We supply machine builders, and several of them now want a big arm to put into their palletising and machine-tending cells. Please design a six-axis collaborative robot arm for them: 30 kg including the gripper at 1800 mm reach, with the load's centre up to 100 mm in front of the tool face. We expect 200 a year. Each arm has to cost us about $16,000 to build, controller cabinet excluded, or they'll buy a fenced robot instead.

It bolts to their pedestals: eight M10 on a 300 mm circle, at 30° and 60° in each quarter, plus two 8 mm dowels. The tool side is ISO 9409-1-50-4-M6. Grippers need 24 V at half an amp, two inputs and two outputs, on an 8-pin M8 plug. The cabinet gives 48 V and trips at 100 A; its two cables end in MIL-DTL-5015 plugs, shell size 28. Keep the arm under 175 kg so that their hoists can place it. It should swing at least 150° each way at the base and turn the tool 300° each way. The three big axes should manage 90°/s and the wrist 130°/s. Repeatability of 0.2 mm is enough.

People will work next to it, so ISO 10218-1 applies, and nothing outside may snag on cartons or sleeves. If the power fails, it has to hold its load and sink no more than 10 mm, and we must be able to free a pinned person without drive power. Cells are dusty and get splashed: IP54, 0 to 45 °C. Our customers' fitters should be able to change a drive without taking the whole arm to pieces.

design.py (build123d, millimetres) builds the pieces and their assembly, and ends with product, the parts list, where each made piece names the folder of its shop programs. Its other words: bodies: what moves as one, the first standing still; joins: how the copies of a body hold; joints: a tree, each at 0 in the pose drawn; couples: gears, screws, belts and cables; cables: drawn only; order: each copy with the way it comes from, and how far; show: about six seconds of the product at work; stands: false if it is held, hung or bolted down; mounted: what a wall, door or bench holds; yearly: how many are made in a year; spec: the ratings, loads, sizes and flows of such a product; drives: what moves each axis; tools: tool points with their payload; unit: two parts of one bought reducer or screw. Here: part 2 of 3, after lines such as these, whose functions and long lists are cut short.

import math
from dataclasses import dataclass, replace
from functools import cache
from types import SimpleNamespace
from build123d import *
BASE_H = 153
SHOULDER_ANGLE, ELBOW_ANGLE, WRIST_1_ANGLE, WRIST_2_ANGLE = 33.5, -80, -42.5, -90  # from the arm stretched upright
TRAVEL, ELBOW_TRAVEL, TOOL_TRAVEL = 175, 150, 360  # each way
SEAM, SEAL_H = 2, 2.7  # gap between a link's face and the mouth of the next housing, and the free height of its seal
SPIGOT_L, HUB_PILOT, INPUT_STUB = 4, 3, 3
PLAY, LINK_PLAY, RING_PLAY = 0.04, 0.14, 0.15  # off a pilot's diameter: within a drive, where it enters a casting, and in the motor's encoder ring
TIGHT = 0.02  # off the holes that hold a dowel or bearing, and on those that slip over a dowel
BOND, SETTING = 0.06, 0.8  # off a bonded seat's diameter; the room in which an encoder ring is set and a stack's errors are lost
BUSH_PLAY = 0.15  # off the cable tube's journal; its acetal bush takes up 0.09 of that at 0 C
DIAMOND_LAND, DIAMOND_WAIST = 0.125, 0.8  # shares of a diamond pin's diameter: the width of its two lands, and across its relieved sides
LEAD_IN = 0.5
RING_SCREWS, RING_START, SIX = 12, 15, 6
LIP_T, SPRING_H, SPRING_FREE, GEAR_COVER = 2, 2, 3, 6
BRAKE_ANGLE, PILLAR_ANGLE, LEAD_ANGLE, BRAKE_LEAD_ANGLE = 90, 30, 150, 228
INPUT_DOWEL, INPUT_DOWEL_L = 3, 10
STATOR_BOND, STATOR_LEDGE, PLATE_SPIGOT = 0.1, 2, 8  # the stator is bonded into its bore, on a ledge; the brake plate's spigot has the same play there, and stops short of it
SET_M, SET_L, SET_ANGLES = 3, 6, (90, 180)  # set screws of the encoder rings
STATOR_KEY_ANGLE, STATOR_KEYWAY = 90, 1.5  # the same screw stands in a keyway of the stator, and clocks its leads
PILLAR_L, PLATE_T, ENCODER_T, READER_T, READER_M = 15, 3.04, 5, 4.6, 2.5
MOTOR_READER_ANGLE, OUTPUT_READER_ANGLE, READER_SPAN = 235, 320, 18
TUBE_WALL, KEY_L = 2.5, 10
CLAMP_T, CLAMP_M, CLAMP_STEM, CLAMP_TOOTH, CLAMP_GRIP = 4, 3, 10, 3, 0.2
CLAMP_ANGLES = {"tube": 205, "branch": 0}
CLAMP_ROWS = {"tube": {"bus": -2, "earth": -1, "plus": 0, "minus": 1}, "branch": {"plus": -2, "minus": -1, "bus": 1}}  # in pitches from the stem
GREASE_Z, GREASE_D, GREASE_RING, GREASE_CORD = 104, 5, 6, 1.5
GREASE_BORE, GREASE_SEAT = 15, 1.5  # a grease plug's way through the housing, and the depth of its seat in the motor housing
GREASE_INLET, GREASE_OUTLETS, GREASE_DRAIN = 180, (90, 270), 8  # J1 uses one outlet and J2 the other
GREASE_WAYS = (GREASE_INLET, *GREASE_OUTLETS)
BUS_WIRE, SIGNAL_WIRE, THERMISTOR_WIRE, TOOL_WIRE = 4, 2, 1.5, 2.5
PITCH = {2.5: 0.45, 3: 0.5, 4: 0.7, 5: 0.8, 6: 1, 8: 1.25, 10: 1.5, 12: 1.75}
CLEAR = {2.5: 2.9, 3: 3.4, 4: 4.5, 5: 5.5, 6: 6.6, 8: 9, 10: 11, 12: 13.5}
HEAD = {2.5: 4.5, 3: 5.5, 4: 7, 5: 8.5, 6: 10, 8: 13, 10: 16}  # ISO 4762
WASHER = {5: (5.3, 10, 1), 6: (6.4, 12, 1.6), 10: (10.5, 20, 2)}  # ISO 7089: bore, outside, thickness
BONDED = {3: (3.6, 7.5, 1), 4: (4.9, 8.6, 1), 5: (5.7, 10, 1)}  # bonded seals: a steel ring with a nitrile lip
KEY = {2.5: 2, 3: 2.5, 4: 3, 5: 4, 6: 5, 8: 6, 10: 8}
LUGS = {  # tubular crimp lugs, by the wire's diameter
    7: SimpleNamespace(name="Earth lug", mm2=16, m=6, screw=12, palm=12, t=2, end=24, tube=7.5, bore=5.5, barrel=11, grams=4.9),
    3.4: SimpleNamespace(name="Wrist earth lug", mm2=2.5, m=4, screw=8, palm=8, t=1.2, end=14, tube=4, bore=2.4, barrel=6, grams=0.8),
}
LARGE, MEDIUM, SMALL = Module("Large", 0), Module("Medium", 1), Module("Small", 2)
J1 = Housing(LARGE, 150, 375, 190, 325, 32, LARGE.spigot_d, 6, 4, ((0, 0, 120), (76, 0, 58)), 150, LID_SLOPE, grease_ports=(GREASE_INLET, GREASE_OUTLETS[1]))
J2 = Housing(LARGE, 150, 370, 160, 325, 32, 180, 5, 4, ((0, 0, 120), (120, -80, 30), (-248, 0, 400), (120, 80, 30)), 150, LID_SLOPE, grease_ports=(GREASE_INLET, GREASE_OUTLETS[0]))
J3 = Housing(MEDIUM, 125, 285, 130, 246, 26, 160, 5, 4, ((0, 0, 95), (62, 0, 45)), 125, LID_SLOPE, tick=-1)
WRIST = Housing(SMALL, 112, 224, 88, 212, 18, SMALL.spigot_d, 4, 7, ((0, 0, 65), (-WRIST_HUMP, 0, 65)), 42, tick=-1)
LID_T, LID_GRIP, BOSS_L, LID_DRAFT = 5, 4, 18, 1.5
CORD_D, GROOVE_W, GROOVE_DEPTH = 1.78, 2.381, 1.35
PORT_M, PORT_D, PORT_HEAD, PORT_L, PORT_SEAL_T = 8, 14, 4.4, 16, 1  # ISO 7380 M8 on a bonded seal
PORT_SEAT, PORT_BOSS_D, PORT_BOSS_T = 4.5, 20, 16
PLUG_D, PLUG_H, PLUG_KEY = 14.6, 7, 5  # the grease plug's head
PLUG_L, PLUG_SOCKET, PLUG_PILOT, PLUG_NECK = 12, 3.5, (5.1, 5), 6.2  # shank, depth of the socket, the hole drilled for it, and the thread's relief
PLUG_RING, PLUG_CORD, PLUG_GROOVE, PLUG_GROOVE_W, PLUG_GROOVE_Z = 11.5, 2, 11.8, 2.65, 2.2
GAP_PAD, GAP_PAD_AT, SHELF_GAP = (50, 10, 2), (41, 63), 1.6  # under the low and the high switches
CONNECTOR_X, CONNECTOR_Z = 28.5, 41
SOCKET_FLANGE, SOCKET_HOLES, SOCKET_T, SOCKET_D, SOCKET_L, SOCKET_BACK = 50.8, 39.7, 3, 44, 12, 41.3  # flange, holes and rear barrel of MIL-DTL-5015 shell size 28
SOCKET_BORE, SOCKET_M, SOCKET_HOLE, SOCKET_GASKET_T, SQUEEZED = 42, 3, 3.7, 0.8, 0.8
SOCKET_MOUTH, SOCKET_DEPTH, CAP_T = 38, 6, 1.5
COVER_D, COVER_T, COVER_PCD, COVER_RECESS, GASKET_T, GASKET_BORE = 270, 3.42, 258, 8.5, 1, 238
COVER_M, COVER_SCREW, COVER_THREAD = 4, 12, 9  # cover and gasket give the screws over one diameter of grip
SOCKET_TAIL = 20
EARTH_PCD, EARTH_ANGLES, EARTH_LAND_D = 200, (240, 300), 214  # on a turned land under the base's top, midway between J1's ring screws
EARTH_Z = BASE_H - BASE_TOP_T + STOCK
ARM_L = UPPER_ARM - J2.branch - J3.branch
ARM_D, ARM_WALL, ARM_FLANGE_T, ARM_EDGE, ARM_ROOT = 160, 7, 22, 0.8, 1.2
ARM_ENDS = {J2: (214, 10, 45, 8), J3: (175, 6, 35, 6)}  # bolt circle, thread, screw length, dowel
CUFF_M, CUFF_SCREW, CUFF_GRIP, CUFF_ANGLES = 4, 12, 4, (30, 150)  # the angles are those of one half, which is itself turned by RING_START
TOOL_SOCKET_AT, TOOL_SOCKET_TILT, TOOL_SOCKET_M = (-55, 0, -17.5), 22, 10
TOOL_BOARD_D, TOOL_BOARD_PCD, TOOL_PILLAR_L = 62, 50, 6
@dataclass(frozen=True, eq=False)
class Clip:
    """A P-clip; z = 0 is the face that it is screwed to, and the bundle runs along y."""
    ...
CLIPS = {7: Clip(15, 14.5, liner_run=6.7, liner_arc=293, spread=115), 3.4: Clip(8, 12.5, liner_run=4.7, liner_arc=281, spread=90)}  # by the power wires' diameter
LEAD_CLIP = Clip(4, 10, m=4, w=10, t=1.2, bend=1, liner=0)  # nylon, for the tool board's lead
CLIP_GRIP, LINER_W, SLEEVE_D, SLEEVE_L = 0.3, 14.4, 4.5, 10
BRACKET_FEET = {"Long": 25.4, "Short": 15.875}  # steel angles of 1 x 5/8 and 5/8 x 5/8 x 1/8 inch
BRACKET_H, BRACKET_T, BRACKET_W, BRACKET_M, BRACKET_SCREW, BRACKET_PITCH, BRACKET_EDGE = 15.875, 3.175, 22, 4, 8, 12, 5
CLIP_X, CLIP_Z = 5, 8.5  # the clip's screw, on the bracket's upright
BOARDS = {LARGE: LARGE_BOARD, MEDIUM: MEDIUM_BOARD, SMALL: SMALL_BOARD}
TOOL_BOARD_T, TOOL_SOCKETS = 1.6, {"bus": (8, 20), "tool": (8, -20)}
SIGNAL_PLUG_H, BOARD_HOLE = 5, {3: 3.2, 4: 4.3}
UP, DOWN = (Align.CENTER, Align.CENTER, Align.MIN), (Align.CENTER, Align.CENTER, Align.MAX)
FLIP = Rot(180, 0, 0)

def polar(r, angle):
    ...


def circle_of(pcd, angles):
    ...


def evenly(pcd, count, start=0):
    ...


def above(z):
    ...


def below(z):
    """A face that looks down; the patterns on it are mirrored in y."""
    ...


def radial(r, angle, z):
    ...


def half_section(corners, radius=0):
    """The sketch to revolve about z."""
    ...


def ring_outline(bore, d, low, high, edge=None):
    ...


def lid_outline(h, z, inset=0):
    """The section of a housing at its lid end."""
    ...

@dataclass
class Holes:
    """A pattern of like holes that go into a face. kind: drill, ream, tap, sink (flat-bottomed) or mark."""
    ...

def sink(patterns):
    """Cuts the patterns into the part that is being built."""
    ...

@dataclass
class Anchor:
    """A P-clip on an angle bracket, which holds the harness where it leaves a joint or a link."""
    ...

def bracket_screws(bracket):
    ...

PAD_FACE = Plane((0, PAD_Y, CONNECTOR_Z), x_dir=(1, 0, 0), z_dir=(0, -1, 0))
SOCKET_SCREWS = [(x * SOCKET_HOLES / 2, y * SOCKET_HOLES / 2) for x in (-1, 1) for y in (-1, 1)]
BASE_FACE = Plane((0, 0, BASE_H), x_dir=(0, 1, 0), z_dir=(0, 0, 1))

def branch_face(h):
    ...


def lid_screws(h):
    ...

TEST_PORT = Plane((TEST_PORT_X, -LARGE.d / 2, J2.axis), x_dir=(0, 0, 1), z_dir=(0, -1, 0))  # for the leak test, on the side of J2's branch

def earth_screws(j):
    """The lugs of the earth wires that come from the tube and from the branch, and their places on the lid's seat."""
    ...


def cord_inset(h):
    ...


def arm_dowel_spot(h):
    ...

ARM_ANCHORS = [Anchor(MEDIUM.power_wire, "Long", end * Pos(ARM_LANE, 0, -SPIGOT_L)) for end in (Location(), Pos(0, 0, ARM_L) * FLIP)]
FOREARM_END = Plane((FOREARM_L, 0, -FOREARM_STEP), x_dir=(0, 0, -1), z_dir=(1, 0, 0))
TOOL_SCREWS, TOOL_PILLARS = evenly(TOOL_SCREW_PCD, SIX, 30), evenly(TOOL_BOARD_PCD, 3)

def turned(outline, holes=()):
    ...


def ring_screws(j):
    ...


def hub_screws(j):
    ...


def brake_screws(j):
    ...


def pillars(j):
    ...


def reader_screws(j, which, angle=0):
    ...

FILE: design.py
def lanes(j):
    """Where each wire of the harness runs through the cable tube, and its diameter there."""
    a = j.lane
    return {"plus": (-a, a, j.tube_wire), "minus": (a, a, j.tube_wire), "bus": (a, -a, BUS_WIRE), "earth": (-a, -a, j.tube_wire)}


def bundle(d):
    """Where each wire lies in the P-clip for power wires of that diameter; all are pressed a little into its rubber."""
    clip = CLIPS[d]
    angles = {"plus": 135, "minus": 135 - clip.spread, "bus": -45, "earth": 135 + clip.spread}
    return {wire: polar((clip.d - (BUS_WIRE if wire == "bus" else d)) / 2 + CLIP_GRIP, angle) for wire, angle in angles.items()}


def clamp_seats(j, side):
    """Where the wires pass the clamp on the tube's side or the branch's, along and across its stem, and their diameters."""
    r, d = (j.loop_r, j.tube_wire) if side == "tube" else (j.riser, j.power_wire)
    pitch = max(d, BUS_WIRE) + CLAMP_TOOTH
    return {wire: (r, k * pitch, BUS_WIRE if wire == "bus" else d) for wire, k in CLAMP_ROWS[side].items()}


def clamp_screws(j, angle=0):
    return [polar(j.pillar_pcd / 2 + offset, angle) for offset in (-8, 2)]


def output_flange_outline(j):
    spigot, pilot, hollow, top = j.spigot_d - LINK_PLAY, j.spigot_d - PLAY, j.spigot_d - 10, j.flange_t + HUB_PILOT
    return [(hollow, -SPIGOT_L), (spigot, -SPIGOT_L, LEAD_IN), (spigot, 0), (j.flange_d, 0, LEAD_IN), (j.flange_d, j.flange_t, LEAD_IN), (pilot, j.flange_t),
            (pilot, top, LEAD_IN), (j.tube_seat, top, 0.3), (j.tube_seat, 0, LEAD_IN), (hollow, 0)]


def output_anchor(j):
    """Takes the harness's twist into the output flange."""
    return Anchor(j.tube_wire, "Short" if j is SMALL else "Long", Location())


def output_flange_holes(j):
    face = below(0)
    return [Holes("ring screws", face, ring_screws(j), CLEAR[j.ring_m], j.flange_t, through=True),
            Holes("ring dowel", face, [(j.ring_pcd / 2, 0)], j.dowel_d + TIGHT, j.flange_t, "ream", True), output_anchor(j).holes]


def make_output_flange(j):
    return turned(output_flange_outline(j), output_flange_holes(j))


def motor_housing_outline(j):
    pilot, hub, bore, shoulder = j.skirt_d - LINK_PLAY, j.hub_d + PLAY, j.stator_bore, j.stator_d - 2 * STATOR_LEDGE
    seat = j.bearing_d + TIGHT
    return [(hub, j.z_front, LEAD_IN), (pilot, j.z_front, LEAD_IN), (pilot, j.z_seat, 1), (j.case_d, j.z_seat), (j.case_d, j.z_case, 0.3),
            (bore, j.z_case, 0.3), (bore, j.z_stack), (shoulder, j.z_stack), (shoulder, j.z_wall), (seat, j.z_wall, LEAD_IN), (seat, j.z_lip + LIP_T),
            (j.lip_d, j.z_lip + LIP_T), (j.lip_d, j.z_lip), (j.seal_d, j.z_lip), (j.seal_d, j.z_hub, LEAD_IN), (hub, j.z_hub)]


def stator_key(j, r):
    return radial(r, STATOR_KEY_ANGLE, j.z_stack + j.stack / 2)


def grease_mouths(j, angles=GREASE_WAYS):
    return [radial(j.skirt_d / 2, angle, GREASE_Z) for angle in angles]


def motor_housing_holes(j):
    front = below(j.z_front)
    holes = [
        Holes("hub screws", below(j.z_hub), hub_screws(j), CLEAR[j.hub_m], j.z_wall - j.z_hub, through=True),
        Holes("hub's diamond pin", below(j.z_hub), [(j.hub_pcd / 2, 0)], j.dowel_d - TIGHT, 1.5 * j.dowel_d, "ream"),
        Holes("ways to the ring screws", front, ring_screws(j), j.access_d, j.seat_t, through=True),
        Holes("bulkhead screws", front, circle_of(j.shell_pcd, j.shell_angles), j.shell_m, j.seat_t, "tap", True),
        Holes("bulkhead dowel", front, circle_of(j.shell_pcd, [-j.shell_dowel_angle]), j.dowel_d - TIGHT, j.seat_t, "ream", True),
        Holes("brake plate screws", above(j.z_case), evenly(j.case_pcd, SIX), j.case_m, j.case_screw - (j.z_brake - j.z_case) + 1.5, "tap"),
        Holes("stator key", stator_key(j, j.case_d / 2), [(0, 0)], SET_M, (j.case_d - j.stator_d) / 2 + 0.1, "tap", True),
    ]
    if j.hub_washer:
        holes += [Holes("hub washers' seats", above(j.z_wall), hub_screws(j), j.hub_washer + 1, WASHER[j.hub_m][2], "sink")]
    if j is LARGE:
        holes += [Holes("grease ways to the reducer", below(j.z_hub), circle_of(j.hub_pcd, GREASE_WAYS), GREASE_D, GREASE_Z - j.z_hub)]
        for rim in grease_mouths(j):
            holes += [Holes("grease way", rim, [(0, 0)], GREASE_D, (j.skirt_d - j.hub_pcd) / 2 + GREASE_D), Holes("grease plug", rim, [(0, 0)], PORT_M, PLUG_L + 3, "tap"),
                      Holes("grease plug's seat", rim, [(0, 0)], GREASE_BORE, GREASE_SEAT, "sink")]
    return holes


def make_motor_housing(j):
    return turned(motor_housing_outline(j), motor_housing_holes(j))


def grease_plug_outline():
    """z = 0 bears on a bonded seal in the motor housing; an O-ring in the head closes the hole in the outer housing."""
    (pilot, depth), groove = PLUG_PILOT, PLUG_GROOVE_Z + PLUG_GROOVE_W
    return [(0, -PLUG_L), (PORT_M, -PLUG_L, 0.8), (PORT_M, -PLUG_GROOVE_W), (PLUG_NECK, -PLUG_GROOVE_W), (PLUG_NECK, 0), (PLUG_D, 0, 0.3),
            (PLUG_D, PLUG_GROOVE_Z), (PLUG_GROOVE, PLUG_GROOVE_Z), (PLUG_GROOVE, groove), (PLUG_D, groove), (PLUG_D, PLUG_H, 0.3),
            (pilot, PLUG_H), (pilot, PLUG_H - depth), (0, PLUG_H - depth)]


def make_grease_plug():
    with BuildPart() as plug:
        revolve(half_section(grease_plug_outline()), Axis.Z)
        hex_socket(PLUG_KEY, PLUG_H, PLUG_SOCKET)
    return plug.part


def ground_seats(j):
    """The rotor shaft's journals, its seats for the brake's hub and the encoder ring, and its socket for the reducer's input."""
    return j.journal + 0.01, j.brake_seat - PLAY, j.ring_seats["motor"], j.input_d + PLAY


def rotor_shaft_outline(j):
    nose, end, rotor = j.z_hub + 0.5, j.z_encoder + ENCODER_T, j.z_stack - 2
    journal, hub, ring, socket = ground_seats(j)
    collar, bonded = j.rotor_bore + 3, j.rotor_bore - PLAY
    return [(socket, nose, 0.3), (journal, nose, 1), (journal, j.z_wall), (collar, j.z_wall), (collar, rotor), (bonded, rotor), (bonded, j.z_case, 0.3),
            (journal, j.z_case), (journal, j.z_brake_hub), (hub, j.z_brake_hub), (hub, j.z_encoder), (ring, j.z_encoder), (ring, end, 0.3),
            (j.shaft_bore, end, 0.3), (j.shaft_bore, j.z_web), (j.gear_bore, j.z_web), (j.gear_bore, j.z_hub + INPUT_STUB), (socket, j.z_hub + INPUT_STUB)]


def rotor_shaft_holes(j):
    seat = j.z_hub + INPUT_STUB
    return [Holes("input screws", below(seat), evenly(j.input_pcd, SIX), CLEAR[j.input_m], j.z_web - seat, through=True),
            Holes("input dowel", below(seat), [(0, -j.input_pcd / 2)], INPUT_DOWEL + TIGHT, INPUT_DOWEL_L / 2 + 1, "ream")]


def key_floor(j):
    return radial(j.brake_seat / 2 - j.key_depth, 0, j.z_key)


def make_rotor_shaft(j):
    with BuildPart() as shaft:
        add(turned(rotor_shaft_outline(j), rotor_shaft_holes(j)))
        with BuildSketch(key_floor(j)):
            SlotOverall(KEY_L, j.key_w)
        extrude(amount=j.key_w, mode=Mode.SUBTRACT)
    return shaft.part


def brake_plate_outline(j):
    """Its rim seats metal to metal on the motor housing, whatever the length of the stator's stack."""
    nose, spring = j.z_case - PLATE_SPIGOT, j.z_case + j.bearing_w + SPRING_H
    spigot, inside, seat = j.stator_d, j.stator_d - 2 * j.rim, j.bearing_d + 0.02
    return [(inside, nose), (spigot, nose, LEAD_IN), (spigot, j.z_case), (j.case_d, j.z_case), (j.case_d, j.z_brake, 0.3), (j.lip_d, j.z_brake, LEAD_IN),
            (j.lip_d, spring), (seat, spring), (seat, j.z_case, LEAD_IN), (inside, j.z_case)]


def brake_plate_holes(j):
    face, t = above(j.z_brake), j.z_brake - j.z_case
    return [Holes("plate screws", face, evenly(j.case_pcd, SIX), CLEAR[j.case_m], t, through=True), Holes("brake screws", face, brake_screws(j), j.brake_m, t, "tap", True)]


def make_brake_plate(j):
    """The motor's leads come out through an open notch and lie beside the brake, inside the circle that the housing's bulkhead sweeps."""
    with BuildPart() as plate:
        add(turned(brake_plate_outline(j), brake_plate_holes(j)))
        with BuildSketch(above(j.z_brake)):
            with PolarLocations(j.case_d / 2, 1, LEAD_ANGLE):
                SlotCenterToCenter(j.case_d - 2 * j.notch_r, j.notch_w)
        extrude(amount=j.z_stack - j.z_brake, mode=Mode.SUBTRACT)
    return plate.part


def cable_tube_outline(j):
    bonded, shoulder, journal, setting = j.tube_seat - BOND, j.flange_t + HUB_PILOT, j.z_plate - 2, j.z_output_encoder - SETTING
    ring, running = j.ring_seats["output"], j.tube_seat - BUSH_PLAY
    return [(j.tube_bore, 0, 0.3), (bonded, 0, LEAD_IN), (bonded, shoulder), (j.tube_d, shoulder), (j.tube_d, journal), (running, journal),
            (running, setting), (ring, setting), (ring, j.z_tube_end, 0.3), (j.tube_bore, j.z_tube_end, 0.3)]


def make_cable_tube(j):
    return turned(cable_tube_outline(j))


def encoder_plate_holes(j):
    screws = reader_screws(j, "motor", MOTOR_READER_ANGLE) + reader_screws(j, "output", OUTPUT_READER_ANGLE)
    clamps = [spot for angle in CLAMP_ANGLES.values() for spot in clamp_screws(j, angle)]
    return [Holes("reader screws", above(PLATE_T), screws, READER_M, PLATE_T, "tap", True), Holes("clamp screws", above(PLATE_T), clamps, CLAMP_M, PLATE_T, "tap", True)]


def make_encoder_plate(j):
    with BuildPart() as plate:
        with BuildSketch():
            Circle(j.pillar_pcd / 2 + 2 * j.pillar_m)
            Circle(j.tube_seat / 2 + 2, mode=Mode.SUBTRACT)
            with Locations(*pillars(j)):
                Circle(CLEAR[j.pillar_m] / 2, mode=Mode.SUBTRACT)
        extrude(amount=PLATE_T)
        sink(encoder_plate_holes(j))
    return plate.part


def make_cable_clamp(j, side):
    """A comb on the encoder plate: the wires snap into it, so that no twist or pull reaches their plugs and lugs."""
    seats = clamp_seats(j, side).values()
    r, d = max(x for x, _, _ in seats), max(size for _, _, size in seats)
    low, high = min(y for _, y, _ in seats) - d / 2 - CLAMP_TOOTH, max(y for _, y, _ in seats) + d / 2 + CLAMP_TOOTH
    foot, neck, head, end = clamp_screws(j)[0][0] - CLAMP_STEM / 2, j.pillar_pcd / 2 + 2 * j.pillar_m - 1, r - d - 1, r + d / 2 + 1
    stem = [(neck, CLAMP_STEM / 2), (foot, CLAMP_STEM / 2), (foot, -CLAMP_STEM / 2), (neck, -CLAMP_STEM / 2)]
    with BuildPart() as clamp:
        with BuildSketch():
            Polygon(*stem, (head, low), (end, low), (end, high), (head, high), align=None)
            fillet(vertices(), 1.5)
            for x, y, size in seats:
                with Locations((x, y)):
                    Circle((size - CLAMP_GRIP) / 2, mode=Mode.SUBTRACT)
                    Rectangle(2 * d, 0.7 * size, align=(Align.MIN, Align.CENTER), mode=Mode.SUBTRACT)
            with Locations(*clamp_screws(j)):
                Circle(CLEAR[CLAMP_M] / 2, mode=Mode.SUBTRACT)
        extrude(amount=CLAMP_T)
    return clamp.part


CLIP_SEAT = Plane((CLIP_X, 0, CLIP_Z), x_dir=(1, 0, 0), z_dir=(0, -1, 0))


def bracket_holes(bracket):
    return [Holes("foot screws", above(BRACKET_T), bracket_screws(bracket), CLEAR[BRACKET_M], BRACKET_T, through=True), Holes("clip screw", CLIP_SEAT, [(0, 0)], Clip.m, BRACKET_T, "tap", True)]


def make_clip_bracket(bracket):
    """Its heel lies along x, its foot toward +y."""
    with BuildPart() as angle:
        with BuildSketch(Plane.YZ):
            Rectangle(BRACKET_FEET[bracket], BRACKET_T, align=Align.MIN)
            Rectangle(BRACKET_T, BRACKET_H, align=Align.MIN)
        extrude(amount=BRACKET_W / 2, both=True)
        sink(bracket_holes(bracket))
    return angle.part


def make_drive_board(b):
    with BuildPart() as board:
        with BuildSketch():
            Circle(b.d / 2)
            with Locations((b.flat, 0)):
                Rectangle(b.d, b.d, align=(Align.MIN, Align.CENTER), mode=Mode.SUBTRACT)
            Circle(b.bore / 2, mode=Mode.SUBTRACT)
            with PolarLocations(b.pillar_pcd / 2, 3, PILLAR_ANGLE):
                Circle(BOARD_HOLE[b.pillar_m] / 2, mode=Mode.SUBTRACT)
        extrude(amount=b.t)
    return board.part


def make_tool_board():
    with BuildPart() as board:
        with BuildSketch():
            Circle(TOOL_BOARD_D / 2)
            with Locations(*TOOL_PILLARS):
                Circle(BOARD_HOLE[3] / 2, mode=Mode.SUBTRACT)
        extrude(amount=TOOL_BOARD_T)
    return board.part


# ================================================================ bought parts
def race(j, d):
    """The V of the output bearing's raceway, from the front back."""
    middle = (j.flange_t + GEAR_COVER + j.z_ring) / 2
    return [(d, middle - j.roller), (d + 2 * j.roller, middle), (d, middle + j.roller)]


def make_reducer_ring(j):
    """The output: a strain wave unit's outer race with its flexspline hat, or a cycloidal unit's pin case."""
    front, cover, bore = j.flange_t, j.flange_t + GEAR_COVER, j.hub_d + 0.6
    if j is LARGE:
        case, cup = [(j.spigot_d, j.z_ring), (j.spigot_d, j.z_front - 2, 1), (bore, j.z_front - 2)], []
    else:
        case, cup = [(bore, j.z_ring)], [(j.cam_d + 1.4, cover), (j.cam_d + 1.4, j.z_hub - 4), (j.cam_d + 0.2, j.z_hub - 4), (j.cam_d + 0.2, cover)]
    outline = [(j.input_d + 0.6, front + HUB_PILOT + 0.3), (j.spigot_d, front + HUB_PILOT + 0.3), (j.spigot_d, front, LEAD_IN), (j.ring_d, front, LEAD_IN), (j.ring_d, j.z_ring, 0.3),
               *case, *race(j, bore)[::-1], (bore, cover), *cup, (j.input_d + 0.6, cover)]
    face = above(j.z_ring)
    return turned(outline, [Holes("screws", face, ring_screws(j), CLEAR[j.ring_m], j.ring_t), Holes("dowel", face, [(j.ring_pcd / 2, 0)], j.dowel_d + TIGHT, j.ring_t)])


def reducer_hub_holes(j):
    return [Holes("screws", above(j.z_hub), hub_screws(j), j.hub_m, j.hub_screw - (j.z_wall - j.z_hub) + 3, "tap"),
            Holes("pin", above(j.z_hub), [(j.hub_pcd / 2, 0)], j.dowel_d + TIGHT, 2 * j.dowel_d, "ream")]


def make_reducer_hub(j):
    """What stands still in the housing: the inner race with the circular spline, or the carrier with its discs."""
    front, bore, mouth, cord = j.flange_t + GEAR_COVER + 0.3, j.cam_d + 1.8, j.o_ring_d - 4, j.o_ring_cord
    groove = [(j.o_ring_d + 2.4 * cord, j.z_hub), (j.o_ring_d + 2.4 * cord, j.z_hub - 0.75 * cord), (j.o_ring_d - 0.4 * cord, j.z_hub - 0.75 * cord), (j.o_ring_d - 0.4 * cord, j.z_hub)]
    outline = [(bore, front), (j.hub_d, front), *race(j, j.hub_d), (j.hub_d, j.z_hub, LEAD_IN), *groove, (mouth, j.z_hub), (mouth, j.z_hub - 3.5), (bore, j.z_hub - 3.5)]
    back = above(j.z_hub)
    grease = [  # in at the front of the discs, and out from behind them
        Holes("grease inlet", back, circle_of(j.hub_pcd, [GREASE_INLET]), GREASE_D, j.z_hub - front),
        Holes("grease outlets", back, circle_of(j.hub_pcd, GREASE_OUTLETS), GREASE_D, GREASE_DRAIN + GREASE_D),
        *[Holes("grease drain", radial(j.hub_pcd / 2, angle, j.z_hub - GREASE_DRAIN), [(0, 0)], GREASE_D - 1, (j.hub_pcd - bore) / 2 + 1) for angle in GREASE_OUTLETS],
        Holes("O-ring seats", back, circle_of(j.hub_pcd, GREASE_WAYS), GREASE_RING + 2 * GREASE_CORD + 0.2, 0.75 * GREASE_CORD),
    ]
    return turned(outline, reducer_hub_holes(j) + grease * (j is LARGE))


def reducer_input_holes(j):
    end = above(j.z_hub + INPUT_STUB)
    return [Holes("screws", end, evenly(j.input_pcd, SIX), j.input_m, 2 * j.input_m, "tap"), Holes("dowel", end, [(0, j.input_pcd / 2)], INPUT_DOWEL - TIGHT, INPUT_DOWEL_L / 2, "ream")]


def make_reducer_input(j):
    """The hollow input shaft with its cam and cam bearing."""
    front, end, cam = j.flange_t + HUB_PILOT + 0.6, j.z_hub + INPUT_STUB, j.z_hub - 5
    start = cam - j.gear_l * (0.7 if j is LARGE else 0.3)
    outline = [(j.gear_bore, front), (j.input_d, front), (j.input_d, start), (j.cam_d, start, 1), (j.cam_d, cam, 1), (j.input_d, cam), (j.input_d, end, LEAD_IN), (j.gear_bore, end)]
    return turned(outline, reducer_input_holes(j))


def make_stator(j):
    with BuildPart() as stator:
        revolve(half_section(ring_outline(j.air_d, j.stator_d, 0, j.stack, 0.3)), Axis.Z)
        with PolarLocations(j.air_d / 2, j.slots):
            Box(2.4, 1.5, j.stack, align=UP, mode=Mode.SUBTRACT)
        with PolarLocations(j.stator_d / 2, 1, STATOR_KEY_ANGLE):
            Box(2 * STATOR_KEYWAY, SET_M + 0.1, j.stack, align=UP, mode=Mode.SUBTRACT)
    return stator.part


def make_windings(j):
    outer, inner = j.stator_d - 2 * j.rim - 1, j.air_d + 3
    with BuildPart() as windings:
        for stack, end in ((0, -j.winding), (j.stack, j.stack + j.winding)):
            revolve(half_section([(inner, stack), (outer, stack), (outer, end, 1.5), (inner, end, 1.5)]), Axis.Z)
            with Locations((0, 0, end)), PolarLocations((outer + inner) / 4, j.slots):
                Box(outer - inner, 1.2, 1.5 * j.winding, mode=Mode.SUBTRACT)
    return windings.part


def make_magnet_rotor(j):
    with BuildPart() as rotor:
        revolve(half_section(ring_outline(j.rotor_bore, j.air_d - 1.2, -2, j.stack + 2, LEAD_IN)), Axis.Z)
        with Locations((0, 0, j.stack / 2)), PolarLocations(j.air_d / 2, j.poles):
            Box(6, 0.8, j.stack + 4, mode=Mode.SUBTRACT)
    return rotor.part


def make_bearing_ring(j, outer):
    pitch, ball, w = (j.journal + j.bearing_d) / 4, (j.bearing_d - j.journal) / 8, j.bearing_w
    low, high = (pitch + 0.6 * ball, j.bearing_d / 2) if outer else (j.journal / 2, pitch - 0.6 * ball)
    with BuildPart() as ring:
        with BuildSketch(Plane.XZ):
            with Locations(((low + high) / 2, w / 2)):
                Rectangle(high - low, w)
            chamfer(vertices(), 0.45)
            with Locations((pitch, w / 2)):
                Circle(ball if outer else ball + 0.04, mode=Mode.ADD if outer else Mode.SUBTRACT)
        revolve(axis=Axis.Z)
    return ring.part


def make_shaft_seal(j):
    """DIN 3760 form A; the open side, with the garter spring, faces the grease at +z."""
    r, h, w = j.journal / 2, (j.seal_d - j.journal) / 2, j.bearing_w
    ring = [(0.93, 0), (1, 0.1), (1, 0.9), (0.93, 1), (0.76, 1), (0.72, 0.95), (0.72, 0.28)]
    lip = [(0.3, 0.28), (0.25, 0.42), (0.3, 0.56), (0.3, 0.76), (0.36, 0.8), (0.36, 0.88), (0.3, 0.95), (0.23, 0.95), (0, 0.72), (0.205, 0.28), (0.22, 0)]
    with BuildPart() as seal:
        with BuildSketch(Plane.XZ):
            with BuildLine():
                Polyline(*[(r + a * h, b * w) for a, b in ring], *[(r + a * w, b * w) for a, b in lip], close=True)
            make_face()
            with Locations((r + 0.34 * w, 0.66 * w)):
                Circle(0.07 * w)
        revolve(axis=Axis.Z)
    return seal.part


def make_seam_seal(j):
    """Is stretched round the output flange and lies on the link's face; its lip runs on the housing's mouth."""
    bore, rim = j.flange_d, j.d - 1
    return turned([(bore, 0), (rim, 0), (rim, 1.5), (rim - 2, SEAL_H), (rim - 4, SEAL_H), (rim - 6, 1.5), (bore, 1.5)])


def make_wave_spring(j):
    wave = (SPRING_H + 0.2 - j.spring_t) / 2
    edge = lambda d: Edge.make_spline([(*polar(d / 2, a), wave - 0.1 + wave * math.cos(math.radians(j.waves * a))) for a in range(0, 360, 5)], periodic=True)
    with BuildPart() as spring:
        extrude(Face.make_surface_from_curves(edge(j.lip_d), edge(j.bearing_d - 0.6)), j.spring_t, dir=(0, 0, 1))
    return spring.part


def brake_holes(j):
    return [Holes("screws", above(j.z_back), brake_screws(j), CLEAR[j.brake_m], j.brake_l), Holes("pillars", above(j.z_back), pillars(j), j.pillar_m, 2 * j.pillar_m + 2, "tap")]


def make_brake(j):
    """Friction flange, armature and coil body."""
    bore, room, z = j.journal + 7, j.brake_pcd - 2 * j.brake_m, j.z_brake
    outline = [(bore, z), (j.brake_d, z), (j.brake_d, z + 10), (j.brake_d - 2, z + 10), (j.brake_d - 2, z + 10.5), (j.brake_d, z + 10.5), (j.brake_d, j.z_back, 1), (bore, j.z_back),
               (bore, z + 7.1), (room, z + 7.1), (room, z + 2.9), (bore, z + 2.9)]
    return turned(outline, brake_holes(j))


def make_brake_disc(j):
    hub, disc, z = j.journal + 6, j.brake_pcd - 2 * j.brake_m - 2, j.z_brake
    with BuildPart() as rotor:
        revolve(half_section([(j.brake_seat, j.z_brake_hub, 0.3), (hub, j.z_brake_hub), (hub, z + 3), (disc, z + 3), (disc, z + 7), (hub, z + 7), (hub, j.z_encoder), (j.brake_seat, j.z_encoder)]), Axis.Z)
        with Locations((0, 0, j.z_brake_hub)):
            Box(j.brake_seat / 2 - j.key_depth + j.key_w + 0.2, j.key_w, j.z_encoder - j.z_brake_hub, align=(Align.MIN, Align.CENTER, Align.MIN), mode=Mode.SUBTRACT)
    return rotor.part


def make_key(w):
    with BuildPart() as key:
        with BuildSketch():
            SlotOverall(KEY_L, w)
        extrude(amount=w)
    return key.part


def encoder_ring_holes(j, which):
    bore, d = j.encoder_rings[which]
    return [Holes("set screw", radial(d / 2, angle, ENCODER_T / 2), [(0, 0)], SET_M, (d - bore) / 2 + 0.1, "tap") for angle in SET_ANGLES]


def make_encoder_ring(j, which):
    return turned(ring_outline(*j.encoder_rings[which], 0, ENCODER_T, 0.3), encoder_ring_holes(j, which))


def make_encoder_reader(j, which):
    """An arc of potted circuit board that looks at the ring's face; z = 0 lies on the encoder plate."""
    r = j.reader_r[which]
    with BuildPart() as reader:
        revolve(Rot(0, 0, -READER_SPAN - 8) * half_section(ring_outline(2 * r - 20, 2 * r + 8, 0, READER_T)), Axis.Z, 2 * READER_SPAN + 16)
        sink([Holes("screws", above(READER_T), reader_screws(j, which), CLEAR[READER_M], READER_T)])
    return reader.part


def make_tube_bush(j):
    """The output encoder's ring stands over its flange and keeps it in the plate."""
    d, top = j.tube_seat, PLATE_T + 4
    return turned([(d, -1), (d + 4, -1, 0.4), (d + 4, PLATE_T), (d + 9, PLATE_T), (d + 9, top), (d, top)])


def make_board_grommet(j):
    """An open grommet, which the harness's plugs pass; z = 0 is the board's underside."""
    b = BOARDS[j]
    bore, d, flange = b.grommet
    top = b.t + flange
    return turned([(bore, -flange, 0.4), (d, -flange, 0.6), (d, 0), (b.bore, 0), (b.bore, b.t), (d, b.t), (d, top, 0.6), (bore, top, 0.4)])


def make_gap_pad():
    with BuildPart() as pad:
        Box(*GAP_PAD)
    return pad.part


def make_o_ring(d, cord):
    with BuildPart() as ring:
        Torus((d + cord) / 2, cord / 2)
    return ring.part


def make_washer(bore, d, t):
    return turned(ring_outline(bore, d, 0, t))

def make_lid_cord(h):
    """An O-ring, as it lies in its groove."""
    with BuildPart() as cord:
        path = lid_outline(h, 0, cord_inset(h)).wire()
        with BuildSketch(Plane(path @ 0, z_dir=path % 0)):
            Circle(CORD_D / 2)
        sweep(path=path)
    return cord.part


def hex_socket(across, z, depth):
    with BuildSketch(above(z)) as socket:
        RegularPolygon(across / 2, 6, major_radius=False)
    extrude(socket.sketch, -depth, mode=Mode.SUBTRACT)


@cache
def make_screw(m, length):
    """ISO 4762."""
    with BuildPart() as screw:
        revolve(half_section([(0, -length), (m, -length, min(0.12 * m, 0.6)), (m, 0), (HEAD[m], 0), (HEAD[m], m, m / 10), (0, m)]), Axis.Z)
        hex_socket(KEY[m], m, 0.55 * m)
    return screw.part


def make_washer_screw(m, length, d):
    """ISO 10644: an ISO 4762 screw with a captive, hardened washer; z = 0 is the washer's underside."""
    t = WASHER[m][2]
    with BuildPart() as screw:
        revolve(half_section([(0, t - length), (m, t - length, 0.6), (m, 0), (d, 0), (d, t), (HEAD[m], t), (HEAD[m], t + m, m / 10), (0, t + m)]), Axis.Z)
        hex_socket(KEY[m], t + m, 0.55 * m)
    return screw.part


def make_clip_band(clip):
    loop, bend = clip.height - clip.t / 2, clip.bend + clip.t / 2  # both to the middle of the band
    upper, end = clip.legs - clip.t / 2, clip.reach + clip.m + 1
    fall = math.asin((clip.height - upper - bend) / (loop + bend))
    knee, angle = (loop + bend) * math.cos(fall), math.degrees(fall)
    with BuildPart() as band:
        with BuildLine(Plane.XZ) as path:
            Line((end, clip.t / 2), (0, clip.t / 2))
            CenterArc((0, clip.height), loop, -90, -270 - angle)
            CenterArc((knee, upper + bend), bend, 180 - angle, 90 + angle)
            Line((knee, upper), (end, upper))
        with BuildSketch(Plane((end, 0, clip.t / 2), x_dir=(0, 1, 0), z_dir=(-1, 0, 0))):
            Rectangle(clip.w, clip.t)
        sweep(path=path.line)
        with Locations((clip.reach, 0)):
            Hole(clip.m / 2 + 0.15)
        fillet(band.edges().filter_by(Axis.Z).group_by(Axis.X)[-1], 0.4 * clip.w)
    return band.part


def make_clip_liner(clip):
    """A channel that grips the band's edges; the screw presses its lips flat on the bracket."""
    with BuildPart() as liner:
        with BuildSketch(Plane.YZ) as channel:
            with Locations((0, (clip.t + clip.liner - 0.8) / 2)):
                Rectangle(LINER_W, clip.t + clip.liner + 0.8)
            with Locations((0, clip.t / 2)):
                Rectangle(clip.w + 0.1, clip.t + 0.1, mode=Mode.SUBTRACT)
            with Locations((0, -0.5)):
                Rectangle(clip.w - 4, 1.2, mode=Mode.SUBTRACT)
        extrude(amount=clip.liner_run)
        revolve(channel.sketch, Axis((0, 0, clip.height), (0, 1, 0)), clip.liner_arc)
        split(bisect_by=Plane.XY)
    return liner.part


def make_lead_sleeve():
    return turned(ring_outline(SIGNAL_WIRE, SLEEVE_D, -SLEEVE_L / 2, SLEEVE_L / 2))


def make_dowel(d, length):
    """ISO 2338."""
    return turned([(0, 0), (d, 0, d / 10), (d, length, d / 10), (0, length)])


def make_diamond_pin(d):
    """The round shank is pressed in above z = 0; the head below it bears only on two lands, at +y and -y."""
    half, land, waist = 1.5 * d, DIAMOND_LAND * d / 2, DIAMOND_WAIST * d / 2
    crest = math.sqrt(d * d / 4 - land**2)
    with BuildPart() as pin:
        revolve(half_section([(0, -half), (d, -half, d / 10), (d, half, d / 10), (0, half)]), Axis.Z)
        with BuildSketch():
            Polygon((waist, 0), (land, -crest), (d, -crest), (d, crest), (land, crest), align=None)
            mirror(about=Plane.YZ)
        extrude(amount=-half, mode=Mode.SUBTRACT)
    return pin.part


def pillar_bore(m, length):
    return min(2 * m, length - 1.5)


def make_pillar(m, length):
    across, undercut = HEAD[m], 1.5 * PITCH[m]
    with BuildPart() as pillar:
        Cylinder(0.59 * across, length, align=UP)
        chamfer(pillar.edges().filter_by(GeomType.CIRCLE), 0.08 * across)
        with BuildSketch():
            RegularPolygon(across / 2, 6, major_radius=False, rotation=30)
        extrude(amount=length, mode=Mode.INTERSECT)
        with Locations((0, 0, length)):
            Cylinder(m / 2, pillar_bore(m, length), align=DOWN, mode=Mode.SUBTRACT)
        Cylinder(m / 2 - 0.65 * PITCH[m], undercut, align=DOWN)
        with Locations((0, 0, -undercut)):
            Cylinder(m / 2, 2 * m - undercut, align=DOWN)
        chamfer(pillar.edges().group_by(Axis.Z)[0], 0.6 * PITCH[m])
    return pillar.part


def make_port_screw():
    """ISO 7380."""
    with BuildPart() as screw:
        with BuildSketch(Plane.XZ):
            with BuildLine():
                Polyline((0.2 * PORT_D, PORT_HEAD), (0, PORT_HEAD), (0, -PORT_L), (PORT_M / 2 - 0.6, -PORT_L), (PORT_M / 2, 0.6 - PORT_L), (PORT_M / 2, 0), (PORT_D / 2, 0), (PORT_D / 2, 0.7))
                RadiusArc((PORT_D / 2, 0.7), (0.2 * PORT_D, PORT_HEAD), -PORT_D / 2)
            make_face()
        revolve(axis=Axis.Z)
        hex_socket(5, PORT_HEAD, 2.6)
    return screw.part


def make_set_screw(m, length, key):
    """ISO 4026."""
    with BuildPart() as screw:
        revolve(half_section([(0, -length), (m, -length, min(0.12 * m, 0.6)), (m, 0), (0, 0)]), Axis.Z)
        hex_socket(key, 0, 0.39 * length)
    return screw.part


def socket_flange():
    with BuildSketch() as flange:
        RectangleRounded(SOCKET_FLANGE, SOCKET_FLANGE, 2)
        with Locations(*SOCKET_SCREWS):
            Circle(SOCKET_HOLE / 2, mode=Mode.SUBTRACT)
    return flange.sketch


def make_connector_gasket():
    with BuildPart() as gasket:
        extrude(socket_flange(), SOCKET_GASKET_T)
        Hole(SOCKET_BORE / 2)
    return gasket.part


def make_base_connector(contacts, contact_d, contact_circle):
    """A square-flange receptacle; z = 0 lies on its gasket."""
    with BuildPart() as connector:
        extrude(socket_flange(), SOCKET_T)
        revolve(half_section([(0, -SOCKET_TAIL), (SOCKET_BACK, -SOCKET_TAIL, 1), (SOCKET_BACK, 1), (SOCKET_D, 1), (SOCKET_D, SOCKET_L, LEAD_IN), (SOCKET_MOUTH, SOCKET_L, LEAD_IN),
                              (SOCKET_MOUTH, SOCKET_L - SOCKET_DEPTH), (0, SOCKET_L - SOCKET_DEPTH)]), Axis.Z)
        with Locations((0, 0, SOCKET_L - SOCKET_DEPTH)), PolarLocations(contact_circle / 2, contacts, 90):
            Hole(contact_d / 2, 10)
        with Locations((0, SOCKET_MOUTH / 2, SOCKET_L)):
            Box(2.4, 3, SOCKET_DEPTH, align=DOWN, mode=Mode.SUBTRACT)
    return connector.part


def make_connector_cap():
    """Plugs a receptacle's mouth until the cabinet's cable goes on."""
    skirt, bore = 1 - SOCKET_DEPTH, SOCKET_MOUTH - 2 * CAP_T
    return turned([(0, 0), (bore, 0), (bore, skirt), (SOCKET_MOUTH, skirt, LEAD_IN), (SOCKET_MOUTH, 0), (SOCKET_D, 0), (SOCKET_D, CAP_T, LEAD_IN), (0, CAP_T)])


def make_tool_socket():
    with BuildPart() as socket:
        revolve(half_section([(0, -8), (TOOL_SOCKET_M, -8, LEAD_IN), (TOOL_SOCKET_M, 0), (14, 0), (14, 8, 1), (8, 8), (8, 2), (5.4, 2), (5.4, 7), (0, 7)]), Axis.Z)
        with Locations((0, 0, 7)), PolarLocations(1.7, 8):
            Hole(0.3, 4)
    return socket.part


def make_earth_lug(lug):
    """A tube that is pressed flat at one end; the wire leaves along x."""
    with BuildPart() as terminal:
        with BuildSketch():
            Circle(lug.palm / 2)
            Rectangle(lug.end - lug.barrel + 1, lug.bore, align=(Align.MIN, Align.CENTER))
            Circle(lug.m / 2 + 0.2, mode=Mode.SUBTRACT)
        extrude(amount=lug.t)
        with Locations(Plane((lug.end, 0, lug.tube / 2 + 0.1), z_dir=(1, 0, 0))):
            Cylinder(lug.tube / 2, lug.barrel, align=DOWN)
            Cylinder(lug.bore / 2, lug.barrel - 1.5, align=DOWN, mode=Mode.SUBTRACT)
    return terminal.part


# ================================================================ where everything goes
# Each joint has two frames on one axis: that of its housing, and that of the link which it turns.
def by_branch(h, face):
    """The frame of a housing whose branch ends in that face."""
    return face * Location(branch_face(h)).inverse()


J1_FRAME = J1_OUTPUT = Location(BASE_FACE)
J2_OUTPUT = J1_FRAME * Location(branch_face(J1))
J2_FRAME = J2_OUTPUT * Rot(0, 0, SHOULDER_ANGLE)
ARM_FRAME = J2_FRAME * Location(branch_face(J2))
J3_FRAME = by_branch(J3, ARM_FRAME * Pos(0, 0, ARM_L) * FLIP)
J3_OUTPUT = J3_FRAME * Rot(0, 0, 180 + ELBOW_ANGLE)
J4_FRAME = by_branch(WRIST, J3_OUTPUT * Location(FOREARM_END) * FLIP)
J4_OUTPUT = J4_FRAME * Rot(0, 0, WRIST_1_ANGLE)
J5_FRAME = by_branch(WRIST, J4_OUTPUT)
J5_OUTPUT = J5_FRAME * Rot(0, 0, WRIST_2_ANGLE)
J6_FRAME = J6_OUTPUT = by_branch(WRIST, J5_OUTPUT)

YELLOW, GREY = "#fdd000 paint", "#a1a2a6 paint"


def axis(name, h, frame, output, body, driven, travel, angle):
    """The harness is laid in the output's clip so that it is untwisted in the middle of the range."""
    return SimpleNamespace(name=name, h=h, j=h.module, frame=frame, output=output, lay=output * Rot(0, 0, 180 * (h is J3)), body=body,
                           driven=driven, rotor=f"{name} rotor", range=[-travel - angle, travel - angle])


AXES = A1, A2, A3, A4, A5, A6 = (
    axis("J1", J1, J1_FRAME, J1_OUTPUT, "shoulder", "base", TRAVEL, 0),
    axis("J2", J2, J2_FRAME, J2_OUTPUT, "upper arm", "shoulder", TRAVEL, SHOULDER_ANGLE),
    axis("J3", J3, J3_FRAME, J3_OUTPUT, "upper arm", "forearm", ELBOW_TRAVEL, ELBOW_ANGLE),
    axis("J4", WRIST, J4_FRAME, J4_OUTPUT, "forearm", "wrist 1", TRAVEL, WRIST_1_ANGLE),
    axis("J5", WRIST, J5_FRAME, J5_OUTPUT, "wrist 1", "wrist 2", TRAVEL, WRIST_2_ANGLE),
    axis("J6", WRIST, J6_FRAME, J6_OUTPUT, "wrist 2", "tool", TOOL_TRAVEL, 0),
)

PLACES, BODIES, JOINS, WASHER_SCREWS = {}, {"base": []}, [], {}


def point(frame, *at):
    return [round(v, 3) for v in (frame * Pos(*at)).position]


def way(frame, *toward):
    return [round(v, 6) for v in ((frame * Pos(*toward or (0, 0, 1))).position - frame.position).normalized()]


def fit(piece, body, *places):
    """Places copies of a piece on a body and gives their names."""
    known = PLACES.setdefault(piece, [])
    names = [f"{piece}-{len(known) + k + 1}" for k in range(len(places))]
    known.extend(places)
    BODIES.setdefault(body, []).extend(names)
    return names


def put(names, frame, side=1, travel=80):
    """A step of the order: the copies come along the frame's z, from that side."""
    return {"put": names, "from": way(frame, 0, 0, side), "travel": travel}


def group(name, *steps):
    return {"group": name, "steps": list(steps)}


def screws(m, length, body, face, spots, travel=80, kind="Screw"):
    """Screws that bear on a face, and the step that drives them."""
    return put(fit(f"{kind} M{m}x{length}", body, *[face * Pos(x, y) for x, y in spots]), face, 1, travel)


def washer_screws(m, length, d, body, face, spots, travel=80):
    """The same with captive washers, which spread the heads' load over aluminium."""
    name = f"Screw M{m}x{length} with washer {d}"
    WASHER_SCREWS[name] = m, length, d
    return put(fit(name, body, *[face * Pos(x, y) for x, y in spots]), face, 1, travel)


def dowels(d, length, body, face, spots, host, side=1):
    names = fit(f"Dowel {d}x{length}", body, *[face * Pos(x, y) for x, y in spots])
    JOINS.extend([name, *host, "press"] for name in names)
    return put(names, face, side, length + 10)


def joined(names, host, how):
    JOINS.append([names[0], host[0], how])
    return names


def clipped(anchor, body, frame):
    """The bracket goes on; the P-clip is closed round the harness and screwed to it."""
    clip, heel = anchor.clip, frame * anchor.heel
    seat = heel * Location(CLIP_SEAT)
    return [
        put(fit(f"{anchor.bracket} clip bracket", body, heel), heel),
        screws(BRACKET_M, BRACKET_SCREW, body, heel * Pos(0, 0, BRACKET_T), bracket_screws(anchor.bracket)),
        put([copy for part in ("band", "liner") for copy in fit(f"P-clip {clip.d} {part}", body, seat * Pos(-clip.reach))], heel),
        screws(clip.m, 8, body, seat * Pos(0, 0, clip.legs), [(0, 0)]),
    ]


LEAD_CLIP_AT = output_anchor(SMALL).heel * Pos(*bracket_screws("Short")[1]) * Pos(-LEAD_CLIP.reach)


def lead_clipped():
    """The tool collar has no room for a bracket: the lead's sleeve lies in a clip that is screwed flat to J6's output flange."""
    seat = J6_OUTPUT * LEAD_CLIP_AT
    clip, along = fit("Lead clip", "tool", seat), seat * Pos(0, 0, LEAD_CLIP.height) * Rot(90, 0, 0)
    return [group("lead clip", {"put": clip}, put(joined(fit("Lead sleeve", "tool", along), clip, "clamp"), along)), put(["@lead clip"], seat),
            screws(LEAD_CLIP.m, BRACKET_SCREW, "tool", seat * Pos(0, 0, LEAD_CLIP.legs), [(LEAD_CLIP.reach, 0)])]


def drive_on_link(a, link):
    """Reducer, motor, brake and encoders are stacked on the link that they turn; in service the stack comes off whole by its ring screws."""
    j, frame = a.j, a.frame
    level = lambda z: frame * Pos(0, 0, z)
    fixed = lambda piece, z=0: fit(f"{j.name} {piece}", a.body, level(z))
    spinning = lambda piece, z=0: fit(f"{j.name} {piece}", a.rotor, level(z))
    turning = lambda piece, z=0: fit(f"{j.name} {piece}", a.driven, a.output * Pos(0, 0, z))
    long = j.z_tube_end + 20
    lower = lambda names: put(names, frame, 1, long)

    case, shaft, flange, plate = fixed("motor housing"), spinning("rotor shaft"), turning("output flange"), fixed("encoder plate", j.z_plate)
    hub, a.ring, a.input = fixed("reducer hub"), turning("reducer ring"), spinning("reducer input")
    a.stator = joined(fixed("stator", j.z_stack), case, "glue")
    a.magnets = joined(spinning("magnet rotor", j.z_stack), shaft, "glue")
    tube = joined(turning("cable tube"), flange, "glue")
    pin = fit(f"Diamond pin {j.dowel_d}x{3 * j.dowel_d}", a.body, level(j.z_hub) * Pos(j.hub_pcd / 2))
    front, rear = (fixed("bearing outer ring", z) + joined(spinning("bearing inner ring", z), shaft, "press") for z in (j.z_lip + LIP_T, j.z_case))
    grease_rings = fit("Grease way O-ring", a.body, *[level(j.z_hub - 0.375 * GREASE_CORD) * Pos(x, y) for x, y in circle_of(j.hub_pcd, GREASE_WAYS)]) if j is LARGE else []
    key, stator_screw = frame * Location(key_floor(j)), frame * Location(stator_key(j, j.stator_d / 2 - STATOR_KEYWAY + SET_L))
    unused = [frame * Location(mouth) for mouth in grease_mouths(j, set(GREASE_WAYS) - set(a.h.grease_ports)) if j is LARGE]
    motor_reader = level(j.z_plate) * Rot(0, 0, MOTOR_READER_ANGLE) * FLIP
    output_reader = level(j.z_plate + PLATE_T) * Rot(0, 0, OUTPUT_READER_ANGLE)
    pillar_row = lambda z: put(fit(f"Pillar M{j.pillar_m}x{PILLAR_L}", a.body, *[level(z) * Pos(x, y) for x, y in pillars(j)]), frame)

    def encoder_ring(which, body, z):
        faces = [frame * Location(radial(j.ring_seats[which] / 2 + SET_L, angle, z + ENCODER_T / 2)) for angle in SET_ANGLES]
        return [lower(fit(f"{j.name} {which} encoder ring", body, level(z))), *[put(fit("Encoder set screw", body, face), face, 1, j.d / 2) for face in faces]]

    def hub_screwed():
        if j.hub_washer:
            return washer_screws(j.hub_m, j.hub_screw, j.hub_washer, a.body, level(j.z_wall - WASHER[j.hub_m][2]), hub_screws(j), long)
        return screws(j.hub_m, j.hub_screw, a.body, level(j.z_wall), hub_screws(j), long)

    return [
        dowels(j.dowel_d, 5 * j.dowel_d, a.driven, a.output * Pos(0, 0, -1.5 * j.dowel_d), [(j.ring_pcd / 2, 0)], link),
        group(
            f"{a.name} output",
            {"put": flange},
            put(tube, frame),
            *(lead_clipped() if a is A6 else clipped(output_anchor(j), a.driven, a.output)),
        ),
        lower([f"@{a.name} output"]),
        lower(joined(turning("seam seal"), flange, "press")),
        group(  # the input's dowel is pressed in on the bench, on an anvil under the input's own front end
            f"{a.name} reducer",
            {"put": a.input + hub + a.ring},
            dowels(INPUT_DOWEL, INPUT_DOWEL_L, a.rotor, level(j.z_hub + INPUT_STUB - INPUT_DOWEL_L / 2), [(0, j.input_pcd / 2)], a.input),
        ),
        lower([f"@{a.name} reducer"]),
        screws(j.ring_m, j.ring_screw, a.driven, a.output * Pos(0, 0, j.z_ring), ring_screws(j), long),
        lower(fixed("O-ring", j.z_hub - 0.375 * j.o_ring_cord) + grease_rings),
        group(
            f"{a.name} motor housing",
            {"put": case},
            put(joined(pin, case, "press"), frame, -1),  # its lands stand across the radius, so it clocks the hub and leaves the centring to the pilot
            put(joined(fit(f"{j.name} shaft seal", a.body, level(j.z_lip) * FLIP), case, "press"), frame, -1),
            *[put(fit("Grease stopper", a.body, mouth * Pos(0, 0, -GREASE_SEAT - 1)), mouth) for mouth in unused],
            dowels(j.dowel_d, 3 * j.dowel_d, a.body, level(j.z_seat - 1.5 * j.dowel_d), circle_of(j.shell_pcd, [j.shell_dowel_angle]), case),
        ),
        lower([f"@{a.name} motor housing"]),
        hub_screwed(),
        group(
            f"{a.name} shaft",
            {"put": shaft},
            lower(a.magnets),
            put(front, frame, -1),  # both bearings are pressed on by their inner rings; the outer rings slide into their seats
            lower(rear),
            put(joined(fit(f"Key {j.key_w}x{KEY_L}", a.rotor, key), shaft, "press"), key),
        ),
        lower([f"@{a.name} shaft"]),
        screws(j.input_m, j.input_screw, a.rotor, level(j.z_web), evenly(j.input_pcd, SIX), long),
        lower(a.stator + fixed("windings", j.z_stack)),  # in heat-conducting epoxy; its bore guides it before it meets the magnets
        put(fit("Stator set screw", a.body, stator_screw), stator_screw),
        lower(fixed("wave spring", j.z_case + j.bearing_w)),
        lower(fixed("brake plate")),
        screws(j.case_m, j.case_screw, a.body, level(j.z_brake), evenly(j.case_pcd, SIX), long),
        lower(fixed("brake") + spinning("brake disc")),
        screws(j.brake_m, j.brake_screw, a.body, level(j.z_back), brake_screws(j)),
        *encoder_ring("motor", a.rotor, j.z_encoder),
        pillar_row(j.z_back),
        group(
            f"{a.name} encoders",
            {"put": plate},
            put(joined(fixed("tube bush", j.z_plate), plate, "press"), frame),
            put(fit(f"{j.name} motor encoder reader", a.body, motor_reader), motor_reader),
            screws(READER_M, 8, a.body, motor_reader * Pos(0, 0, READER_T), reader_screws(j, "motor")),
            put(fit(f"{j.name} output encoder reader", a.body, output_reader), output_reader),
            screws(READER_M, 8, a.body, output_reader * Pos(0, 0, READER_T), reader_screws(j, "output")),
        ),
        lower([f"@{a.name} encoders"]),
        *encoder_ring("output", a.driven, j.z_output_encoder),  # set on a 0.4 feeler over its reader
        pillar_row(j.z_plate + PLATE_T),
    ]


def earth_drop(j, side):
    """Where an earth wire goes down from the lid's seat."""
    return j.earth_drop if side == "branch" else tuple(Vector(clamp_seats(j, side)["earth"][:2]).rotate(Axis.Z, CLAMP_ANGLES[side]))[:2]


def earth_lug(h, side):
    """A lug and its place on the lid's seat; it points to where its wire goes down."""
    (lug, (x, y)), (u, v) = earth_screws(h.module)[side], earth_drop(h.module, side)
    return lug, Location((x, y, h.lid_seam), math.degrees(math.atan2(v - y, u - x)))


def housing_screwed(a):
    """The bulkhead's screws go in from the lid end."""
    j = a.j
    return washer_screws(j.shell_m, j.shell_screw, j.shell_washer, a.body, a.frame * Pos(0, 0, j.z_bulkhead), circle_of(j.shell_pcd, j.shell_angles), a.h.length)


def housing_closed(a, lid):
    """Once the wires from tube and branch have both come up: the cable clamps, the drive board, the earth lugs and the lid."""
    h, j, b = a.h, a.j, BOARDS[a.j]
    level = lambda z: a.frame * Pos(0, 0, z)
    board, seat = fit(f"{j.name} drive board", a.body, level(j.z_board)), level(h.lid_seam + LID_GRIP)
    clamps = {side: level(j.z_plate + PLATE_T) * Rot(0, 0, angle) for side, angle in CLAMP_ANGLES.items()}
    comb, branch_comb = fit(f"{j.name} cable clamp", a.body, clamps["tube"]), fit(f"{j.name} branch clamp", a.body, clamps["branch"])
    under_the_boss = [[round(run * v, 3) for v in way(a.frame, *toward)] for run, toward in ((14, (0, 0, 1)), (8, (-1, 0, 0)), (80, (0, 0, 1)))]
    sleeve = clamps["tube"] * Pos(*clamp_seats(j, "tube")["bus"][:2], CLAMP_T / 2)
    lugs = [earth_lug(h, side) for side in ("tube", "branch")[a is A6:]]
    pads = [] if h is WRIST else fit("Gap pad", a.body, *[level(j.z_board - SHELF_GAP / 2) * Pos(0, y) for y in GAP_PAD_AT])
    JOINS.extend([pad, f"{a.name} housing-1", "glue"] for pad in pads)
    return [
        put(comb, a.frame),
        {"put": branch_comb, "path": under_the_boss},
        *[screws(CLAMP_M, 8, a.body, clamp * Pos(0, 0, CLAMP_T), clamp_screws(j)) for clamp in clamps.values()],
        *([put(joined(fit("Lead sleeve", a.body, sleeve), comb, "press"), a.frame)] if a is A6 else []),
        *[put(pads, a.frame)] * bool(pads),
        group(f"{a.name} board", {"put": board}, put(joined(fit(f"{j.name} board grommet", a.body, level(j.z_board)), board, "snap"), a.frame)),
        put([f"@{a.name} board"], a.frame),
        screws(j.pillar_m, 2 * j.pillar_m, a.body, level(j.z_board + b.t), pillars(j)),
        *[step for lug, at in lugs for step in (put(fit(lug.name, a.body, a.frame * at), a.frame), screws(lug.m, lug.screw, a.body, a.frame * at * Pos(0, 0, lug.t), [(0, 0)]))],
        put(fit(f"{'Wrist' if h is WRIST else a.name} lid cord", a.body, level(h.lid_seam - GROOVE_DEPTH / 2)), a.frame),
        put(fit(lid, a.body, level(h.lid_seam)), a.frame),
        put(fit(f"Sealing washer M{j.lid_m}", a.body, *[seat * Pos(x, y) for x, y in lid_screws(h)]), a.frame),
        screws(j.lid_m, j.lid_screw, a.body, seat * Pos(0, 0, BONDED[j.lid_m][2]), lid_screws(h)),
    ]


def ports_closed(a):
    """From outside, after the housing is on. A grease plug seals on the motor housing itself, so no grease crosses the pilot."""
    steps = []
    for k, mouth in enumerate(grease_mouths(a.j, a.h.grease_ports), 1):
        seat, name = a.frame * Location(mouth.offset(-GREASE_SEAT)), f"{a.name} grease plug {k}"
        plug = seat * Pos(0, 0, PORT_SEAL_T)
        ring = fit("Grease plug O-ring", a.body, plug * Pos(0, 0, PLUG_GROOVE_Z + PLUG_GROOVE_W / 2))
        steps += [put(fit("Port seal", a.body, seat), seat), group(name, {"put": fit("Grease plug", a.body, plug)}, put(ring, seat)), put([f"@{name}"], seat)]
    if a.h is J2:
        seat = a.frame * Location(TEST_PORT.offset(-PORT_SEAT))
        steps += [put(fit("Port seal", a.body, seat), seat), put(fit("Port screw", a.body, seat * Pos(0, 0, PORT_SEAL_T)), seat)]
    return steps


def round_the_corner(step, run, frame, *aside):
    """The copies of a step come from the side, and go only the last run along their own axis."""
    return {"put": step["put"], "path": [[round(run * v, 3) for v in step["from"]], [round(200 * v, 3) for v in way(frame, *aside)]]}


def arm_screws(h, face):
    """Each half of the ring comes in from its own side of the tube."""
    pcd, m, length, _ = ARM_ENDS[h]
    ring, steps = evenly(pcd, RING_SCREWS), []
    for side, half in ((1, ring[:SIX]), (-1, ring[SIX:])):
        washers = put(fit(f"Painted washer M{m}", "upper arm", *[face * Pos(x, y) for x, y in half]), face)
        bolts = screws(m, length, "upper arm", face * Pos(0, 0, WASHER[m][2]), half, kind="Painted screw")
        steps += [round_the_corner(step, 200, face, 0, side, 0) for step in (washers, bolts)]
    return steps


def cuff_closed(name, h, face):
    """Each half comes in from its own side of the tube and goes down over the screw heads."""
    steps = []
    for start in (RING_START, RING_START + 180):
        half = face * Rot(0, 0, start)
        steps += [round_the_corner(put(fit(name, "upper arm", half), half), 20, half, 0, 1, 0),
                  screws(CUFF_M, CUFF_SCREW, "upper arm", half * Pos(0, 0, CUFF_GRIP), circle_of(ARM_ENDS[h][0], CUFF_ANGLES))]
    return steps


def arm_dowel(h, frame, housing):
    return dowels(ARM_ENDS[h][3], 20, "upper arm", frame * Location(branch_face(h)) * Pos(0, 0, -11), [arm_dowel_spot(h)], housing)


def base_lugs():
    """Under the base's top, heading for its axis: one from the power connector, one into the arm."""
    return [Rot(0, 0, angle + 180) * Pos(-EARTH_PCD / 2, 0, EARTH_Z) * FLIP for angle in EARTH_ANGLES]


def base_and_upper_arm():
    base, pad, floor = fit("Base", "base", Location()), Location(PAD_FACE.offset(SQUEEZED * SOCKET_GASKET_T)), Location(below(COVER_RECESS))
    gasket, lug = SQUEEZED * GASKET_T, LUGS[LARGE.power_wire]
    connectors = fit("Power connector", "base", pad * Pos(-CONNECTOR_X)) + fit("Signal connector", "base", pad * Pos(CONNECTOR_X))
    caps = fit("Connector cap", "base", *[pad * Pos(x, 0, SOCKET_L) for x in (-CONNECTOR_X, CONNECTOR_X)])
    JOINS.extend([cap, connector, "press"] for cap, connector in zip(caps, connectors))
    j1, j2, j3 = fit("J1 housing", A1.body, J1_FRAME), fit("J2 housing", A2.body, J2_FRAME), fit("J3 housing", A3.body, J3_FRAME)
    return [
        {"put": base},
        put(fit("Connector gasket", "base", *[pad * Pos(x, 0, -(1 + SQUEEZED) * SOCKET_GASKET_T / 2) for x in (-CONNECTOR_X, CONNECTOR_X)]), pad),
        put(connectors, pad),
        screws(SOCKET_M, 10, "base", pad * Pos(0, 0, SOCKET_T), [(x + u, v) for x in (-CONNECTOR_X, CONNECTOR_X) for u, v in SOCKET_SCREWS]),
        put(caps, pad),
        *drive_on_link(A1, base),
        put(fit(lug.name, "base", *base_lugs()), floor, 1, BASE_H),
        *[screws(lug.m, lug.screw, "base", at * Pos(0, 0, lug.t), [(0, 0)], BASE_H) for at in base_lugs()],
        put(fit("Base gasket", "base", floor * Pos(0, 0, (gasket - GASKET_T) / 2)), floor),
        put(fit("Base cover", "base", floor * Pos(0, 0, gasket)), floor),
        screws(COVER_M, COVER_SCREW, "base", floor * Pos(0, 0, gasket + COVER_T), evenly(COVER_PCD, SIX)),
        put(j1, J1_FRAME, 1, J1.length),
        housing_screwed(A1),
        *ports_closed(A1),
        *drive_on_link(A2, j1),
        *housing_closed(A1, "J1 lid"),
        put(j2, J2_FRAME, 1, J2.length),
        housing_screwed(A2),
        *ports_closed(A2),
        arm_dowel(J2, J2_FRAME, j2),
        group("upper arm", {"put": fit("Upper arm", A2.body, ARM_FRAME)}, *[step for anchor in ARM_ANCHORS for step in clipped(anchor, A2.body, ARM_FRAME)]),
        put(["@upper arm"], ARM_FRAME),
        *arm_screws(J2, ARM_FRAME * Pos(0, 0, ARM_FLANGE_T)),
        *cuff_closed("Shoulder cuff", J2, ARM_FRAME * Pos(0, 0, ARM_FLANGE_T)),
        *housing_closed(A2, "J2 lid"),
        group("elbow", {"put": j3}, arm_dowel(J3, J3_FRAME, j3)),
        put(["@elbow"], ARM_FRAME),
        *arm_screws(J3, ARM_FRAME * Pos(0, 0, ARM_L - ARM_FLANGE_T) * FLIP),
        *cuff_closed("Elbow cuff", J3, ARM_FRAME * Pos(0, 0, ARM_L - ARM_FLANGE_T) * FLIP),
    ]


def link_into_housing(a, link, lid, *first):
    """A link takes its module and is slid into the housing before it."""
    return [group(a.driven, {"put": link}, *first, *drive_on_link(a, link)), put([f"@{a.driven}"], a.frame, -1, a.h.length), housing_screwed(a), *housing_closed(a, lid)]
